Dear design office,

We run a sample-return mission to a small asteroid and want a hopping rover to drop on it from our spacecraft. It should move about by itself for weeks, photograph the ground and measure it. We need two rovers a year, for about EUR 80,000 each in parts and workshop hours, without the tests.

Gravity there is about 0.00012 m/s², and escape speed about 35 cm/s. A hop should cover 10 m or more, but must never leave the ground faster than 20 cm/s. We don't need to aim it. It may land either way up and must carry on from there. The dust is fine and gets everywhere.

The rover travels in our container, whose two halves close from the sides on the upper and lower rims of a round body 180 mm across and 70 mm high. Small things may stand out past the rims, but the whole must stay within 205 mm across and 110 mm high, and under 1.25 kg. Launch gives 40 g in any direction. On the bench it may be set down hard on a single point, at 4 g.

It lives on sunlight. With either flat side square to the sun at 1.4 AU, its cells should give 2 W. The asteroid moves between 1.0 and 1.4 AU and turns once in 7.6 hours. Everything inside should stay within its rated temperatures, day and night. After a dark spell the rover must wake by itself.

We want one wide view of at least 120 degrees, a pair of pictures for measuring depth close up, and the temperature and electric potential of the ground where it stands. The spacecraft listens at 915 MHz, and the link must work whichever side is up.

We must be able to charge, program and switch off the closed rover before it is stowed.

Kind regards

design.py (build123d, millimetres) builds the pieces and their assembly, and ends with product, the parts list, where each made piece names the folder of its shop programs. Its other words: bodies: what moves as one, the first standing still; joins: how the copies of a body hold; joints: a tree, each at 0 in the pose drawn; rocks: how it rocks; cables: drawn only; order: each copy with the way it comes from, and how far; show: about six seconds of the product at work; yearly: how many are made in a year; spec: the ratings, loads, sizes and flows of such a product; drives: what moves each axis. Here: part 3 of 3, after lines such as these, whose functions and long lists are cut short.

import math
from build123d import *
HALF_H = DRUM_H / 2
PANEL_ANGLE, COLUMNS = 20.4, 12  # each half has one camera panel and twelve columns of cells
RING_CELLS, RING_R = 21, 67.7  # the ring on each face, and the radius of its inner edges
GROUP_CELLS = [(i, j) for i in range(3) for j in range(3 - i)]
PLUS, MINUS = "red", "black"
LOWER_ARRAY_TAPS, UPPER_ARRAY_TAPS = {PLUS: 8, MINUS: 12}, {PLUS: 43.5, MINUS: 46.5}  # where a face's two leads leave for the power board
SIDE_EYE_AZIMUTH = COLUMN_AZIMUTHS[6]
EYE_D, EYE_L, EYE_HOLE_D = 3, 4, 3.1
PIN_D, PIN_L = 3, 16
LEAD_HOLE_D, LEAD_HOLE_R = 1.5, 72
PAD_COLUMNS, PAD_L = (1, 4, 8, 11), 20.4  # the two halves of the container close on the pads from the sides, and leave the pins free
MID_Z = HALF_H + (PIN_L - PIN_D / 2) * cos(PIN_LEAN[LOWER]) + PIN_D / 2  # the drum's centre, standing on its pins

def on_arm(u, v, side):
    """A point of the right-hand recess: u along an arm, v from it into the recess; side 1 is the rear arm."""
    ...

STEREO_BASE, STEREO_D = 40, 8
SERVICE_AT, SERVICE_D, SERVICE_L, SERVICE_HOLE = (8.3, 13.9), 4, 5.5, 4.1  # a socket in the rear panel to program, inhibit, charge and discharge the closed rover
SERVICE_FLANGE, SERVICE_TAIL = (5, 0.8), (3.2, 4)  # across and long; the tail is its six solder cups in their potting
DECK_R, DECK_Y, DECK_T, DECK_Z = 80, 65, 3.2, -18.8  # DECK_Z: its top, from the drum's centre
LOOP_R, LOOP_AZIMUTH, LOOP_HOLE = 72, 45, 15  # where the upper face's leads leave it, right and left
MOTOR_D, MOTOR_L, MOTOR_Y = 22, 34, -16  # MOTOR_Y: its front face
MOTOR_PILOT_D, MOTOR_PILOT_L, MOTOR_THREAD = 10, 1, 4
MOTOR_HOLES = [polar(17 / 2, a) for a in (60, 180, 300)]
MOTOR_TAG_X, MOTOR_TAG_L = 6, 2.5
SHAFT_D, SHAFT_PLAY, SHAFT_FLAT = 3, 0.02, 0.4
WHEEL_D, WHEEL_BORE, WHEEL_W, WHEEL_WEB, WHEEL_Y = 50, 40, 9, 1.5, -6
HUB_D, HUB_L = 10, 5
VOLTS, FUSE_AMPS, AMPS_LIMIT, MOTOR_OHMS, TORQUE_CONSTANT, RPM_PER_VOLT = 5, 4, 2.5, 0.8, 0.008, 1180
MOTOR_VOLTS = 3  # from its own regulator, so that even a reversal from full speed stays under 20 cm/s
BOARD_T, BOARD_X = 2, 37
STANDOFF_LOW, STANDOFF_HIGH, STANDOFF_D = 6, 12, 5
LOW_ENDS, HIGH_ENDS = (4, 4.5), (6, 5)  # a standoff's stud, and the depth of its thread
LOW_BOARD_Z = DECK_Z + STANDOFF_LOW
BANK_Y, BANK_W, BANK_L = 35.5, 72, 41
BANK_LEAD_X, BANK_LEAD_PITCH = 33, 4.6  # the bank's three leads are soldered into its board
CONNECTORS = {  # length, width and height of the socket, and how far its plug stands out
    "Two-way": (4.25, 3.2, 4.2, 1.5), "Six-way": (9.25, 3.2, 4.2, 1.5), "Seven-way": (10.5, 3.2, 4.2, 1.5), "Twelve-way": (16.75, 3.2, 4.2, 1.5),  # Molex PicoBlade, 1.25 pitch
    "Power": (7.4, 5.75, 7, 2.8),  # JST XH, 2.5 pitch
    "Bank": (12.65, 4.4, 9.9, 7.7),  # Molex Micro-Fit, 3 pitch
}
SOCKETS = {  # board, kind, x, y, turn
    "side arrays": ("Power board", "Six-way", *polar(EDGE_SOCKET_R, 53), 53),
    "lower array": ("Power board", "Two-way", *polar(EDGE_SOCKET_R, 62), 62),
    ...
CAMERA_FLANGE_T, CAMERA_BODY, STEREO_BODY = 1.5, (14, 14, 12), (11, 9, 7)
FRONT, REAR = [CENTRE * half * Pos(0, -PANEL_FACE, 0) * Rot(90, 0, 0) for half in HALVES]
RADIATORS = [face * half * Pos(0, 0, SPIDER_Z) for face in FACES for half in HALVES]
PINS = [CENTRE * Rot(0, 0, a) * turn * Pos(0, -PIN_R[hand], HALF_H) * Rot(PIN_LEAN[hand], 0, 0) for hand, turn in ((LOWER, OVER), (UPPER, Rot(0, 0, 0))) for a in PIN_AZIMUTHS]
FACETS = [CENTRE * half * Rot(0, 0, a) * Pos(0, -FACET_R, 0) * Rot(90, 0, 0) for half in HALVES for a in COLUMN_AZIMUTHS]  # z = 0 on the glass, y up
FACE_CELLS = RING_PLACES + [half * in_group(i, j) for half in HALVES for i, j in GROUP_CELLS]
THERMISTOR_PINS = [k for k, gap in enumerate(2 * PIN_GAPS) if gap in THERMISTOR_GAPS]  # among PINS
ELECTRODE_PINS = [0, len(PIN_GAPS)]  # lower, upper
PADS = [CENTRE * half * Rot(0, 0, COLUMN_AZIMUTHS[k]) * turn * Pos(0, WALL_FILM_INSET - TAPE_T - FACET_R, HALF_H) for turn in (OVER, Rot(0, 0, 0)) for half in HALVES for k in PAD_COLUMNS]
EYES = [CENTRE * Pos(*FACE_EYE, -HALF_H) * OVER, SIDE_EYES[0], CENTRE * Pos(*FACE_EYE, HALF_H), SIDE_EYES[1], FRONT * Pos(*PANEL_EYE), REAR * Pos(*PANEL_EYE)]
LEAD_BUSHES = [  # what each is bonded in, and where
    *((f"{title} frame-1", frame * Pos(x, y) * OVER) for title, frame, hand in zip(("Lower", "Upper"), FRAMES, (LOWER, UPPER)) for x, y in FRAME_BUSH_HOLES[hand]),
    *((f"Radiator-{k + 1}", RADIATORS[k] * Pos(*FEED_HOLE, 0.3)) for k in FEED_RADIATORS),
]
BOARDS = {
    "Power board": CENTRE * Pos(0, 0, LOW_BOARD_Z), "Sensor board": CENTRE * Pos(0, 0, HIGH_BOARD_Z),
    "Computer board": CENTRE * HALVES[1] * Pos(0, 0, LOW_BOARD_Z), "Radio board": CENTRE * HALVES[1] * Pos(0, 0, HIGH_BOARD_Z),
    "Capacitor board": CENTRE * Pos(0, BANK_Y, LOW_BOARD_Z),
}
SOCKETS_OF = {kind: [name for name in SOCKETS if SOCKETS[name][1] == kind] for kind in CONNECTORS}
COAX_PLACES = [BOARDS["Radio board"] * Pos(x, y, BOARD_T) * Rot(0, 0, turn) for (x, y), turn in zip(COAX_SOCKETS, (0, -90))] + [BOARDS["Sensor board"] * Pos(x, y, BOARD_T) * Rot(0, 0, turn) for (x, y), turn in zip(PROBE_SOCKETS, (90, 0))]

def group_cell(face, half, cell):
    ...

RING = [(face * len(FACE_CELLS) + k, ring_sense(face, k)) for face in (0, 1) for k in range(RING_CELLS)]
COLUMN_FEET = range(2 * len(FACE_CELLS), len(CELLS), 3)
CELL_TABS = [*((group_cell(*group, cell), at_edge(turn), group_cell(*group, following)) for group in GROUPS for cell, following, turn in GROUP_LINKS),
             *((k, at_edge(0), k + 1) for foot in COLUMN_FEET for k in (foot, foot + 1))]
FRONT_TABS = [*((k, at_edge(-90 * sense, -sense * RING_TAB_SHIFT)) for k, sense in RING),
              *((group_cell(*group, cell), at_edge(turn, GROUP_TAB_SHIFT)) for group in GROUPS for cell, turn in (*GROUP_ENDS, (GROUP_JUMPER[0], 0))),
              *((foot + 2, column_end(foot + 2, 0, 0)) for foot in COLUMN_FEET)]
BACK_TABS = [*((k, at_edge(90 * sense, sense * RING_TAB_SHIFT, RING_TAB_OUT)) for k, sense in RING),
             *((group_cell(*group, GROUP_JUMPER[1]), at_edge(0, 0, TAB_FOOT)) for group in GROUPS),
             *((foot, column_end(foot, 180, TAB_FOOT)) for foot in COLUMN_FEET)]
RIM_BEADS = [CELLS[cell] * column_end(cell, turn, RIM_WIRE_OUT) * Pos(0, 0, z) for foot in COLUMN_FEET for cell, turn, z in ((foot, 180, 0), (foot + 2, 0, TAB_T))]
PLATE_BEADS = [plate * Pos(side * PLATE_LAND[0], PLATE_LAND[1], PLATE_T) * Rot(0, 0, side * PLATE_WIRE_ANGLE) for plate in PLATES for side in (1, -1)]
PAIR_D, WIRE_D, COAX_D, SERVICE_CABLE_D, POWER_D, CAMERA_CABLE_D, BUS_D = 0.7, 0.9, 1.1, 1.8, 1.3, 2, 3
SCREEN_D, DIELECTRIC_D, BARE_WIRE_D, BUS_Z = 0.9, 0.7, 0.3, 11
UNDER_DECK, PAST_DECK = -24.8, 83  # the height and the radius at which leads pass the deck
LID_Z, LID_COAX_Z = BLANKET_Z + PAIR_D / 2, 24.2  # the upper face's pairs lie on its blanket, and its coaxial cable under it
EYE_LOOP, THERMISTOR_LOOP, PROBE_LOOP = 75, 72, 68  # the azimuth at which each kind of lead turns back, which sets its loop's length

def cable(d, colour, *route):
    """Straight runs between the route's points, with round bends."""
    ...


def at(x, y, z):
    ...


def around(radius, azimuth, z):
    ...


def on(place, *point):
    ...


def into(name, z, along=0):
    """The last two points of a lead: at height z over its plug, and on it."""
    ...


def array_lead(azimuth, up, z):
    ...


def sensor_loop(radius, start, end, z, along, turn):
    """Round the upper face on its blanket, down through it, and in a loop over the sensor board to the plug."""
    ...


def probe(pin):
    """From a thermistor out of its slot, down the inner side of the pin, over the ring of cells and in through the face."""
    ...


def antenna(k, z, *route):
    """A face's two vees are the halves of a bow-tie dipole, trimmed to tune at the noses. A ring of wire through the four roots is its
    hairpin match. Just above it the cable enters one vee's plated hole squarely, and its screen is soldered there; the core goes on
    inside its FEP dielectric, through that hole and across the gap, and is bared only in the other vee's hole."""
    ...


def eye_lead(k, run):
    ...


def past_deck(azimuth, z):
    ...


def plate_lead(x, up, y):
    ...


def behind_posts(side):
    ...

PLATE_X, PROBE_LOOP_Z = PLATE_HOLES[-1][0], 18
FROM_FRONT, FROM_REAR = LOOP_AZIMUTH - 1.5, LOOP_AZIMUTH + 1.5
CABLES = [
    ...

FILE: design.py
    cable(WIRE_D, MINUS, *plate_lead(-PLATE_X, 1, -75), at(34, -66, 16), *into("side arrays", 13, -1.9)),
    cable(WIRE_D, PLUS, *plate_lead(PLATE_X, -1, -79), at(32, -73, -16), at(58, -57, 4), *into("side arrays", 4, 3.1)),
    cable(WIRE_D, PLUS, *plate_lead(-PLATE_X, -1, -76), at(31, -71, -14), at(56, -56, 2), *into("side arrays", 2, 1.9)),
    cable(WIRE_D, PLUS, *array_lead(UPPER_ARRAY_TAPS[PLUS], 1, 15), around(81, 84, 15), around(81, 84, 8), *into("upper array", 8, -0.6)),
    cable(WIRE_D, MINUS, *array_lead(UPPER_ARRAY_TAPS[MINUS], 1, 16.5), around(82.5, 86, 16.5), around(82.5, 86, 6.5), *into("upper array", 6.5, 0.6)),
    cable(WIRE_D, PLUS, *array_lead(LOWER_ARRAY_TAPS[PLUS], -1, 7), around(79, 45, 7), *into("lower array", 7, -0.6)),
    cable(WIRE_D, MINUS, *array_lead(LOWER_ARRAY_TAPS[MINUS], -1, 9), around(81, 46, 9), *into("lower array", 9, 0.6)),
    *(cable(POWER_D, colour, *[at(BANK_LEAD_X, BANK_Y + pin * BANK_LEAD_PITCH, z) for z in (LOW_BOARD_Z + BOARD_T, 20 + 1.5 * pin)], *into("bank in", 20 + 1.5 * pin, 3 * pin))
      for pin, colour in ((-1, "black"), (0, "yellow"), (1, "red"))),  # yellow senses the middle of the bank
    *(cable(POWER_D, colour, at(s * MOTOR_TAG_X, MOTOR_Y - MOTOR_L - 1.5, 1), at(s * MOTOR_TAG_X, MOTOR_Y - MOTOR_L - 1.5, 18), at(32 + s, -28 - s, 18), *into("motor", 18, -1.25 * s))
      for colour, s in (("red", 1), ("black", -1))),
    cable(BUS_D, "grey", *into("power bus", BUS_Z)[::-1], *behind_posts(1), *behind_posts(-1)[::-1], *into("computer bus", BUS_Z)),
    cable(CAMERA_CABLE_D, "grey", at(-CAMERA_BODY[0] / 2, -73, 0), at(-30, -73, 0), at(-46, -58, 8), *into("wide camera", 8)),
    cable(CAMERA_CABLE_D, "grey", at(-STEREO_BODY[0] / 2, 74, STEREO_BASE / 2), at(-28, 74, STEREO_BASE / 2), *into("upper stereo", 17)),
    cable(CAMERA_CABLE_D, "grey", at(-STEREO_BODY[0] / 2, 74, -STEREO_BASE / 2), at(-26, 74, -STEREO_BASE / 2), at(-46, 62, 6), *into("lower stereo", 6)),
    cable(SERVICE_CABLE_D, "grey", *[on(REAR, *SERVICE_AT, z) for z in (-SERVICE_L - SERVICE_TAIL[1], -18)], at(-34, 66, 15), at(-60, 24, 15), *into("service", 15)),

    cable(PAIR_D, "#57b84a", *probe(16), *sensor_loop(LEAD_HOLE_R, 120, FROM_REAR, 22.5, -3.8, THERMISTOR_LOOP)),
    cable(PAIR_D, "#57b84a", *probe(20), *sensor_loop(69.7, -120, FROM_FRONT, 19.3, -1.3, THERMISTOR_LOOP)),
    cable(PAIR_D, "blue", *eye_lead(2, HALF_H - EYE_L - LID_Z), *sensor_loop(70.6, 190, FROM_REAR, 21.7, 1.3, EYE_LOOP)),
    cable(PAIR_D, "blue", *eye_lead(3, 6), *sensor_loop(70.6, -103, FROM_FRONT, 20.1, 3.8, EYE_LOOP)),
    cable(PAIR_D, "#57b84a", *probe(4), *past_deck(120, 15), *into("lower sensors", 15, -3.8)),
    cable(PAIR_D, "#57b84a", *probe(8), at(48, 36, UNDER_DECK), *past_deck(124, 15), *into("lower sensors", 15, -1.3)),
    cable(PAIR_D, "blue", *eye_lead(0, 6), at(-2, 67, UNDER_DECK), at(26, 67, UNDER_DECK), *past_deck(136, 16), *into("lower sensors", 16, 1.3)),
    cable(PAIR_D, "blue", *eye_lead(1, 2.7), around(81.2, SIDE_EYE_AZIMUTH, 14), *into("lower sensors", 14, 3.8)),
    cable(PAIR_D, "blue", *eye_lead(4, 14), at(22, -69, -11), at(32, -56, 14), *into("front eye", 14)),
    cable(PAIR_D, "blue", *eye_lead(5, 17), at(24, 68, -10), at(38, 60, 14), *into("rear eye", 14)),
    *antenna(0, UNDER_DECK, on(COAX_PLACES[0], -13, 0, 1.8), at(-31, -18, UNDER_DECK)),
    *antenna(1, LID_COAX_Z, on(COAX_PLACES[1], -8, 0, 1.8), on(COAX_PLACES[1], -8, 0, 12), around(72, -78, 15.2), around(79, -64, 20), around(LOOP_R, -LOOP_AZIMUTH, LID_COAX_Z)),
    cable(WIRE_D, "#2f9a7a", *[on(RADIATORS[3], *on_arm(u, v, 1), 5) for u, v in ((11.5, -1), (17, -2.3), (25, -2.3), (29, -1))]),  # a bonding link on one arm's lower strip
]


# ================================================================ product
def copies(name, count, first=1):
    return [f"{name}-{first + k}" for k in range(count)]


def way(place, direction=(0, 0, 1)):
    return [round(v, 5) for v in (place * Pos(*direction)).position - place.position]


def put(names, direction, travel):
    return {"put": [names] if isinstance(names, str) else names, "from": list(direction), "travel": travel}


def made(name, material, finish, **more):
    return {name: {"folder": name.lower().replace(" ", "_"), "material": material, "finish": finish, **more}}


def bought(name, what, material, finish, grams, **more):
    return {name: {"bought": what, "material": material, "finish": finish, "grams": grams, **more}}


def socket_copy(name, part="socket"):
    kind = SOCKETS[name][1]
    return f"{kind} {part}-{SOCKETS_OF[kind].index(name) + 1}"


def standoff_threads(length, stud, depth):
    return [{"male": True, "d": 2.5, "pitch": 0.45, "from": [0, 0, -0.68], "to": [0, 0, -stud]}, {"male": False, "d": 2.5, "pitch": 0.45, "from": [0, 0, length], "to": [0, 0, length - depth]}]


ALUMINIUM, YELLOW, RED, BLACK = "aluminium 6061-T6", "#e6d35c plastic", "#e0565e plastic", "#141414 paint"
ADHESIVE, MOTOR, WIDE_CAMERA = "RTV silicone cell adhesive, low outgassing, screen-printed", "coreless DC motor 22 x 34, 6 V, 7100 rpm, 8 mNm/A, 0.8 ohm, ball bearings, vacuum grease", "wide-angle camera module, 139 deg, 5 V 0.5 W"
SERIES = {"Two-way": "PicoBlade 1.25 mm 2-way 1 A", "Six-way": "PicoBlade 1.25 mm 6-way 1 A", "Seven-way": "PicoBlade 1.25 mm 7-way 1 A",
          "Twelve-way": "PicoBlade 1.25 mm 12-way 1 A", "Power": "JST XH 2.5 mm 2-way 3 A", "Bank": "Micro-Fit 3 mm 3-way 5 A"}
FOIL, BEARING = "cell interconnect of silver foil 0.03", "BEARING 623 stainless, vacuum grease"
PIECES = {
    **made("Lower frame", ALUMINIUM, "aluminium"), **made("Upper frame", ALUMINIUM, "aluminium"),
    **made("Lower skin", "phenolic laminate", YELLOW), **made("Upper skin", "phenolic laminate", YELLOW),
    **made("Side wall", "aluminium 5052-H32", "aluminium"),
    **made("Front panel", ALUMINIUM, "black anodised"), **made("Rear panel", ALUMINIUM, "black anodised"), **made("Lens ring", ALUMINIUM, "black anodised"),
    **made("Radiator", ALUMINIUM, "polished aluminium"),
    **made("Collector", "FR4", "green plastic"), **made("Antenna arm", "FR4", "#dcbc82 plastic"), **made("Antenna clip", "brass C360", "silver"), **made("Terminal plate", "FR4", "#d9cb62 plastic"),
    **made("Pin", "aluminium 7075-T6", "#e6d35c paint"), **made("Probe pin", "PPS-GF40", "#e6d35c paint"), **made("Electrode pin", "PPS-GF40", "#e6d35c paint"), **made("Electrode cap", "brass C360", "gold"),
    **made("Rim pad", "PA12", "#4a4742 plastic"), **made("Panel pad", "felt", "black felt"),
    **made("Deck", ALUMINIUM, "black anodised"), **made("Post", "phenolic laminate", "#b98a4a plastic"), **made("Deck spacer", "phenolic laminate", "#b98a4a plastic"),
    **made("Motor bracket", ALUMINIUM, "aluminium"), **made("Bearing stand", ALUMINIUM, "aluminium"),
    **made("Flywheel", "stainless steel 303", "stainless steel", threads=[{"male": False, "d": 3, "pitch": 0.5, "from": [0, HUB_D / 2, -HUB_L / 2], "to": [0, SHAFT_D / 2, -HUB_L / 2]}]),
    **made("Stereo bar", ALUMINIUM, "aluminium"), **made("Capacitor holder", "phenolic laminate", "#b98a4a plastic"),
    **{name: made(name, "FR4", "green plastic")[name] for name in BOARDS},
    **bought("Cell", "triple-junction solar cell with cover glass, 18.8 x 18.2, 2.3 V 57 mA at 1 AU", "glass", "#191626 plastic", 0.5),
    **bought("Cell tab", f"{FOIL}, 4.4 wide, with a relief loop", "silver", "silver", 0.008), **bought("Front tab", f"{FOIL}, 2.4 wide, with a relief loop", "silver", "silver", 0.004),
    # Sn62Pb36Ag2, as is usual in spaceflight: it resists whiskers and tin pest, and spares the silver tabs
    **bought("Back tab", f"{FOIL}, 2.4 wide, flat", "silver", "silver", 0.004), **bought("Solder bead", "tin-lead-silver solder", "solder", "silver", 0.034),
    **bought("Ring bed", ADHESIVE, "silicone resin", RED, 2.2), **bought("Group bed", ADHESIVE, "silicone resin", RED, 0.6), **bought("Side bed", ADHESIVE, "silicone resin", RED, 2.9),
    **bought("Pierced tape", "polyimide adhesive tape 4 wide", "polyimide", YELLOW, 0.14, flexible=True), **bought("Rim tape", "polyimide adhesive tape 4 wide", "polyimide", YELLOW, 0.14, flexible=True),
    **bought("Wall film", "polyimide insulating film 0.05, adhesive on its back, cut to pattern", "polyimide", YELLOW, 1.2, flexible=True),
    **bought("Radiator backing", "black carbon-filled polyimide film 0.05, adhesive on its back, emissivity 0.88", "polyimide", "black plastic", 0.11, flexible=True),
    **bought("Blanket", "multilayer insulation, 10 layers, 55 wide", "polyimide", "gold", 5, flexible=True), **bought("Face blanket", "multilayer insulation, 6 layers, cut to pattern", "polyimide", "gold", 3, flexible=True),
    **bought("Radiator film", "silvered FEP mirror film 0.127, adhesive on its metal back, emissivity 0.8, solar absorptance 0.08", "FEP", "polished aluminium", 0.64, flexible=True),
    **bought("Motor", MOTOR, "steel", "steel", 56, threads=[{"male": False, "d": 2, "pitch": 0.4, "from": [x, y, 0], "to": [x, y, -MOTOR_THREAD]} for x, y in MOTOR_HOLES]),
    **bought("Motor shaft", MOTOR, "copper", "steel", 10),
    "Bearing outer ring": {"bought": BEARING}, "Bearing inner ring": {"bought": BEARING},
    **bought("Capacitor", "double-layer capacitor 40 F 3.0 V, 18 x 35, -40 to 85 C at 2.5 V, matched to 3 %", "aluminium", "#1f3f8f plastic", 12.5),
    **bought("Wide camera", WIDE_CAMERA, "aluminium", BLACK, 13), **bought("Wide lens", WIDE_CAMERA, "glass", "#0b0a12 plastic", 2),
    **bought("Stereo camera", "board camera with M8 lens, 5 V 0.3 W", "aluminium", BLACK, 5),
    **bought("Photodiode", "silicon photodiode, 3 mm can", "glass", "#101018 plastic", 0.1),
    **bought("Thermistor", "NTC thermistor 10 k, film type", "epoxy", "#c9b640 plastic", 0.01),
    **bought("Probe resistor", "thick-film resistor 100 Gohm, axial leads, potted in silicone", "ceramic", "#1f3f8f plastic", 0.2),
    **bought("Lead bush", "polyimide insulating tube, AWG 17, 3.2 long", "polyimide", "#d98a14 plastic", 0.005),
    **bought("Panel bush", "polyimide insulating tube 4 x 3, 1.8 long", "polyimide", "#d98a14 plastic", 0.014),
    **bought("Service socket", "six-contact miniature circular connector socket, 4 across, rear flange, solder cups, 0.5 A", "pbt", "black plastic", 0.15),
    **bought("Vent", "sintered stainless filter disc 8 x 1.5", "stainless steel", "stainless steel", 0.4),
    **bought("Low standoff", "male-female hexagon standoff M2.5 x 6 + 4, 5 across flats, brass", "brass", "brass", 1.07, threads=standoff_threads(STANDOFF_LOW, *LOW_ENDS)),
    **bought("High standoff", "male-female hexagon standoff M2.5 x 12 + 6, 5 across flats, brass", "brass", "brass", 2.24, threads=standoff_threads(STANDOFF_HIGH, *HIGH_ENDS)),
    **bought("Bank spacer", "aluminium round spacer M2.5 x 12, plain, outside 5", "aluminium", "aluminium", 0.45),
    **bought("Stack socket", "board-stacking socket, 10 contacts, 3 A", "pbt", "black plastic", 0.43),
    **bought("Stack header", "board-stacking header, 10 contacts, 3 A", "pbt", "black plastic", 0.55),
    **{name: entry for kind, series in SERIES.items() for part in ("socket", "plug")
       for name, entry in bought(f"{kind} {part}", f"{series} connector {part}", "nylon", "white plastic", round(math.prod(CONNECTORS[kind][:3]) / 900, 2)).items()},
    **bought("Coax socket", "U.FL coaxial connector socket", "brass", "gold", 0.02), **bought("Coax plug", "U.FL coaxial connector plug", "brass", "gold", 0.06),
    # Every screw and standoff goes in with thread-locking compound, which is no piece
    **{name: {"bought": size, "finish": "stainless steel"} for name, size in {
        "Upper face screw": "ISO7380 M3x10", "Lower face screw": "ISO7380 M3x25", "Clip screw": "ISO4762 M1.6x4", "Radiator screw": "ISO4762 M2x4",
        "Stereo camera screw": "ISO4762 M2x4", "Wide camera screw": "ISO4762 M2x5",
        "Bar screw": "ISO4762 M2x6", "Torquer screw": "ISO4762 M2.5x6", "Board screw": "ISO4762 M2.5x6", "Motor screw": "ISO10642 M2x6",
        "Bank screw": "ISO4762 M2.5x20", "Panel screw": "ISO10642 M2x6", "Set screw": "ISO4026 M3x4", "Dowel": "ISO2338 2.5x6"}.items()},
}

X, Y, Z = (1, 0, 0), (0, 1, 0), (0, 0, 1)
BACK_X, BACK_Y, BACK_Z = (-1, 0, 0), (0, -1, 0), (0, 0, -1)


PLAIN_PINS = [k for k in range(len(PINS)) if k not in THERMISTOR_PINS + ELECTRODE_PINS]
PIN_NAMES = dict(zip(PLAIN_PINS + THERMISTOR_PINS + ELECTRODE_PINS, copies("Pin", len(PLAIN_PINS)) + copies("Probe pin", len(THERMISTOR_PINS)) + copies("Electrode pin", len(ELECTRODE_PINS))))


def tabs_on(name, tabs, cells):
    return [f"{name}-{n}" for n, tab in enumerate(tabs, 1) if tab[0] in cells]


def bushes_in(*pieces):
    return [f"Lead bush-{n}" for n, (piece, _) in enumerate(LEAD_BUSHES, 1) if piece in pieces]


def lay(cells, out):
    """Steps that lay strings: each cell after the tab under its back, and before the one on its front."""
    backs, fronts, waiting = tabs_on("Back tab", BACK_TABS, cells), tabs_on("Front tab", FRONT_TABS, cells), list(cells)
    rounds = [backs[::2], backs[1::2]]
    while waiting:
        ready = [k for k in waiting if not any(before in waiting and following == k for before, _, following in CELL_TABS)]
        rounds += [[f"Cell-{k + 1}" for k in ready], tabs_on("Cell tab", CELL_TABS, ready)]
        waiting = [k for k in waiting if k not in ready]
    return [put(names, out, 10) for names in (*rounds, fronts[::2], fronts[1::2]) if names]


def face_plan(n, title, out, inward):
    """Joins and steps of the lower (0) or upper (1) face."""
    frame, skin, ring_bed, beds = f"{title} frame-1", f"{title} skin-1", f"Ring bed-{n + 1}", copies("Group bed", 2, 2 * n + 1)
    cells, radiators, films = range(n * len(FACE_CELLS), (n + 1) * len(FACE_CELLS)), copies("Radiator", 2, 2 * n + 1), copies("Radiator film", 2, 2 * n + 1)
    backings = copies("Radiator backing", 2, 2 * n + 1)
    clips, arms, pins = copies("Antenna clip", 16, 16 * n + 1), copies("Antenna arm", 4, 4 * n + 1), range(12 * n, 12 * n + 12)
    probes = [(f"Thermistor-{i + 1}", k) for i, k in enumerate(THERMISTOR_PINS) if k in pins]
    eyes, ring, blanket = [2 * n, 2 * n + 1], range(n * RING_CELLS, (n + 1) * RING_CELLS), f"Face blanket-{n + 1}"
    toward = [[f"{kind} tab-{k + 1}" for kind in ("Back", "Front")[::RING[k][1]]] for k in ring]  # each ring cell's tabs, to the cell before and to the next
    joins = [[skin, frame, "glue"], [f"Collector-{n + 1}", frame, "glue"], *([bed, skin, "glue"] for bed in (ring_bed, *beds))]
    joins += [[f"Cell-{k + 1}", ring_bed, "glue"] for k in cells[:RING_CELLS]] + [[f"Cell-{group_cell(n, half, cell) + 1}", bed, "glue"] for half, bed in enumerate(beds) for cell in GROUP_CELLS]
    joins += [[toward[k - 1][1], toward[k][0], "solder"] for k in range(RING_CELLS)]
    joins += [[piece, radiator, "glue"] for radiator, film, backing in zip(radiators, films, backings) for piece in (film, backing, blanket)]
    joins += [[arms[k // 4], clip, "solder"] for k, clip in enumerate(clips)] + [[arms[k], arms[k + 1], "solder"] for k in (0, 2)]
    joins += [[PIN_NAMES[k], frame, "glue"] for k in pins] + [[probe, PIN_NAMES[k], "glue"] for probe, k in probes] + [[f"Photodiode-{k + 1}", frame, "glue"] for k in eyes]
    steps = [{"put": [frame]}, put(skin, out, 10), put(bushes_in(frame), inward, 10), *({"put": [bed], "in_place": "poured"} for bed in (ring_bed, *beds)), *lay(cells, out)]
    steps += [put(f"Collector-{n + 1}", inward, 10), *(put(radiator, inward, 15) for radiator in radiators), put(copies("Radiator screw", 8, 8 * n + 1), inward, 10), put(films, out, 10)]
    steps += [put(bushes_in(*radiators), inward, 10), put(clips, out, 15), put(copies("Clip screw", 16, 16 * n + 1), inward, 10), *(put(arm, out, 20) for arm in arms)]
    steps += [put(f"Photodiode-{k + 1}", way(EYES[k]), 10) for k in eyes] + [put(PIN_NAMES[k], way(PINS[k]), 20) for k in pins]
    steps += [put(probe, way(PINS[k], Y), 10) for probe, k in probes] + [put(f"Electrode cap-{n + 1}", way(PINS[ELECTRODE_PINS[n]]), 10), put(f"Probe resistor-{n + 1}", inward, 10)]
    steps += [put(backings, inward, 10), put(blanket, inward, 10)]
    return joins, {"group": f"{title.lower()} face", "steps": steps}


def side_plan(n, title):
    """Joins and steps of the right (0) or left (1) wall."""
    wall, film, bed, blanket = (f"{name}-{n + 1}" for name in ("Side wall", "Wall film", "Side bed", "Blanket"))
    out, inward = (X, BACK_X) if n == 0 else (BACK_X, X)
    joins = [[film, wall, "glue"], [bed, film, "glue"], [blanket, wall, "glue"]]
    steps = [{"put": [wall]}, put(film, out, 90), put(blanket, inward, 90), {"put": [bed], "in_place": "poured"}]
    for k in range(n * COLUMNS, (n + 1) * COLUMNS):
        cells = range(COLUMN_FEET[k], COLUMN_FEET[k] + 3)
        ends = tabs_on("Back tab", BACK_TABS, cells) + tabs_on("Front tab", FRONT_TABS, cells)
        joins += [[f"Cell-{cell + 1}", bed, "glue"] for cell in cells] + [[bead, tab, "solder"] for bead, tab in zip(copies("Solder bead", 2, 2 * k + 1), ends)]
        steps += lay(cells, way(FACETS[k]))
    return joins, {"group": f"{title} wall", "steps": steps}


def board_group(board, *more):
    own = [socket_copy(name) for name in SOCKETS if SOCKETS[name][0] == board]
    return {"group": board.lower(), "steps": [{"put": [f"{board}-1"]}, *([put(own, Z, 15)] if own else []), *more]}


PLANS = [face_plan(0, "Lower", BACK_Z, Z), face_plan(1, "Upper", Z, BACK_Z), side_plan(0, "right"), side_plan(1, "left")]
TAPES = ["Pierced tape-1", "Rim tape-2", "Rim tape-1", "Pierced tape-2"]  # lower right and left, upper right and left
JOINS = [
    *(join for joins, _ in PLANS for join in joins),
    *([f"{name}-{n}", f"Cell-{k + 1}", "solder"] for name, tabs in (("Cell tab", CELL_TABS), ("Front tab", FRONT_TABS), ("Back tab", BACK_TABS))
      for n, (cell, _, *following) in enumerate(tabs, 1) for k in (cell, *following)),
    *([bead, f"Terminal plate-{k // 2 + 1}", "solder"] for k, bead in enumerate(copies("Solder bead", len(PLATE_BEADS), len(RIM_BEADS) + 1))),
    *([f"Electrode cap-{n}", PIN_NAMES[k], "glue"] for n, k in enumerate(ELECTRODE_PINS, 1)),
    ["Probe resistor-1", "Lower frame-1", "glue"], ["Probe resistor-2", "Upper frame-1", "glue"],
    *([dowel, piece, "press"] for dowel, piece in zip(copies("Dowel", 3), ("Deck-1", "Deck-1", "Rear panel-1"))),
    ["Bearing inner ring-1", "Motor shaft-1", "glue"],  # low-strength retaining compound, which sets with the stand screwed down and so takes up its height
    *([wall, "Lower frame-1", "glue"] for wall in copies("Side wall", 2)),  # the upper face lifts out of them, once its screws, tape and pads are off
    *([f"Lead bush-{n}", piece, "glue"] for n, (piece, _) in enumerate(LEAD_BUSHES, 1)),
    *([socket_copy(name), f"{SOCKETS[name][0]}-1", "solder"] for name in SOCKETS),
    *([socket_copy(name, "plug"), socket_copy(name), "press"] for name in SOCKETS),
    *([f"Coax socket-{k}", f"{board} board-1", "solder"] for k, board in enumerate(("Radio", "Radio", "Sensor", "Sensor"), 1)), *([f"Coax plug-{k}", f"Coax socket-{k}", "press"] for k in (1, 2, 3, 4)),
    ["Stack socket-1", "Power board-1", "solder"], ["Stack socket-2", "Computer board-1", "solder"],
    ["Stack header-1", "Sensor board-1", "solder"], ["Stack header-2", "Radio board-1", "solder"],
    *([can, other, how] for can in copies("Capacitor", 6) for other, how in (("Capacitor board-1", "solder"), ("Capacitor holder-1", "glue"))),
    *([piece, "Front panel-1", "glue"] for piece in ("Lens ring-1", "Photodiode-5", *copies("Terminal plate", 2), *copies("Panel bush", 4), *copies("Panel pad", 2))),
    *([piece, "Rear panel-1", "glue"] for piece in ("Vent-1", "Photodiode-6", "Service socket-1", *copies("Panel pad", 2, 3))),
    *([tape, other, "glue"] for k, tape in enumerate(TAPES) for other in (f"Wall film-{k % 2 + 1}", ("Lower skin-1", "Upper skin-1")[k // 2])),
    *([f"Rim pad-{k + 1}", TAPES[k // len(PAD_COLUMNS)], "glue"] for k in range(len(PADS))),
]
ORDER = [
    *(group for _, group in PLANS),
    {"group": "torquer", "steps": [
        {"put": ["Motor bracket-1"]}, put(["Motor-1", "Motor shaft-1"], BACK_Y, 50), put(copies("Motor screw", 3), Y, 35),
        put("Flywheel-1", Y, 30), put("Set screw-1", Z, 30), put(["Bearing outer ring-1", "Bearing inner ring-1"], Y, 10), put("Bearing stand-1", Y, 15)]},
    board_group("Power board", put("Stack socket-1", Z, 15)),
    board_group("Computer board", put("Stack socket-2", Z, 15)),
    board_group("Sensor board", put("Stack header-1", BACK_Z, 15), put(copies("Coax socket", 2, 3), Z, 10)),
    board_group("Radio board", put("Stack header-2", BACK_Z, 15), put(copies("Coax socket", 2), Z, 10)),
    board_group("Capacitor board", put(copies("Capacitor", 6), Z, 15)),
    {"group": "front panel", "steps": [
        {"put": ["Front panel-1"]}, put("Lens ring-1", BACK_Y, 10), put(copies("Panel bush", 4), BACK_Y, 10), put(copies("Terminal plate", 2), BACK_Y, 10), put("Photodiode-5", Y, 15),
        put(["Wide camera-1", "Wide lens-1"], Y, 20), put(copies("Wide camera screw", 4), Y, 20)]},
    {"group": "stereo pair", "steps": [{"put": ["Stereo bar-1"]}, put(copies("Stereo camera", 2), BACK_Y, 15), put(copies("Stereo camera screw", 4), BACK_Y, 15)]},
    {"group": "rear panel", "steps": [
        {"put": ["Rear panel-1"]}, put(["Dowel-3", "Vent-1", "Photodiode-6", "Service socket-1"], BACK_Y, 15), put("@stereo pair", BACK_Y, 15), put(copies("Bar screw", 4), BACK_Y, 15)]},
    {"put": ["@lower face"]},
    put(copies("Deck spacer", 6), Z, 20),
    {"group": "deck", "steps": [
        {"put": ["Deck-1"]}, put(copies("Dowel", 2), Z, 10), put(copies("Low standoff", 12), Z, 15), put("@torquer", Z, 30), put(copies("Torquer screw", 6), Z, 50),
        put("@power board", Z, 50), put("@computer board", Z, 50), put("@capacitor board", Z, 50), put(copies("High standoff", 8) + copies("Bank spacer", 4), Z, 50),
        put("@sensor board", Z, 40), put("@radio board", Z, 40), put("Capacitor holder-1", Z, 40), put(copies("Board screw", 8) + copies("Bank screw", 4), Z, 50)]},
    put("@deck", Z, 30),
    put(copies("Post", 6), Z, 50),
    put(copies("Lower face screw", 6), BACK_Z, 30),
    put("@right wall", X, 90), put("@left wall", BACK_X, 90),
    put("@front panel", BACK_Y, 40), put("@rear panel", Y, 40),
    put(copies("Panel screw", 4)[::2], BACK_Y, 15), put(copies("Panel screw", 4, 5)[::2], Y, 15),
    {"put": copies("Solder bead", len(RIM_BEADS + PLATE_BEADS)), "in_place": "poured"},  # with the rim wires; the side arrays are now complete
    put([socket_copy(name, "plug") for name in SOCKETS] + copies("Coax plug", 4), Z, 50),  # the upper face stands on edge at the front meanwhile
    put("@upper face", Z, 30),
    put(copies("Upper face screw", 6), Z, 20),
    put(copies("Panel screw", 4)[1::2], BACK_Y, 15), put(copies("Panel screw", 4, 5)[1::2], Y, 15),
    put(copies("Panel pad", 2), BACK_Y, 10), put(copies("Panel pad", 2, 3), Y, 10),
    *({"put": [tape], "in_place": "wound"} for tape in TAPES),  # stuck on half a turn at a time
    *(put(f"Rim pad-{k + 1}", way(place, (0, -1, 0)), 15) for k, place in enumerate(PADS)),
]
PEAK_TORQUE, TOP_SPEED = AMPS_LIMIT * TORQUE_CONSTANT, MOTOR_VOLTS * RPM_PER_VOLT * 6
TIPS = [on(pin, 0, 0, PIN_L - PIN_D / 2) for pin in PINS]
TIP = TIPS[3]  # the pin that the drum tips over

product = {
    "name": "Asteroid hopping rover",
    "yearly": 2,
    "pieces": PIECES,
    "bodies": {"drum": ["Lower frame-1"], "rotor": ["Motor shaft-1", "Flywheel-1", "Set screw-1", "Bearing inner ring-1"]},
    "joins": JOINS,
    "joints": [{"name": "torquer", "type": "hinge", "on": "drum", "moves": "rotor", "at": [0, WHEEL_Y, MID_Z], "axis": [0, 1, 0]}],
    "drives": [{"joint": "torquer", "by": ["Motor-1", "Motor shaft-1"], "rated": 0.01, "peak": PEAK_TORQUE, "speed": TOP_SPEED}],
    "rocks": {"axis": [0, 1, 0], "centre": list(TIP), "range": [0, 40]},
    "cables": CABLES,
    "order": ORDER,
    "show": [{"move": {"torquer": -1440, "rock": 40}, "seconds": 3},
             {"move": {"torquer": -2160, "rock": 0}, "seconds": 3}],
    "spec": {"grams": 1129, "volts": VOLTS, "watts": 2, "loads": [  # the loads are estimates
        *({"on": PIN_NAMES[k], "newtons": 45, "way": list(push), "at": list(TIPS[k])} for k, push in ((3, Z), (4, Z), (16, BACK_Z))),  # set down hard on one pin of either kind, at 4 g
        {"on": "Deck-1", "newtons": 165, "way": list(BACK_Z), "at": [0, WHEEL_Y - HUB_L, MID_Z + DECK_Z]},  # what the deck carries, at 40 g of launch
    ]},
}
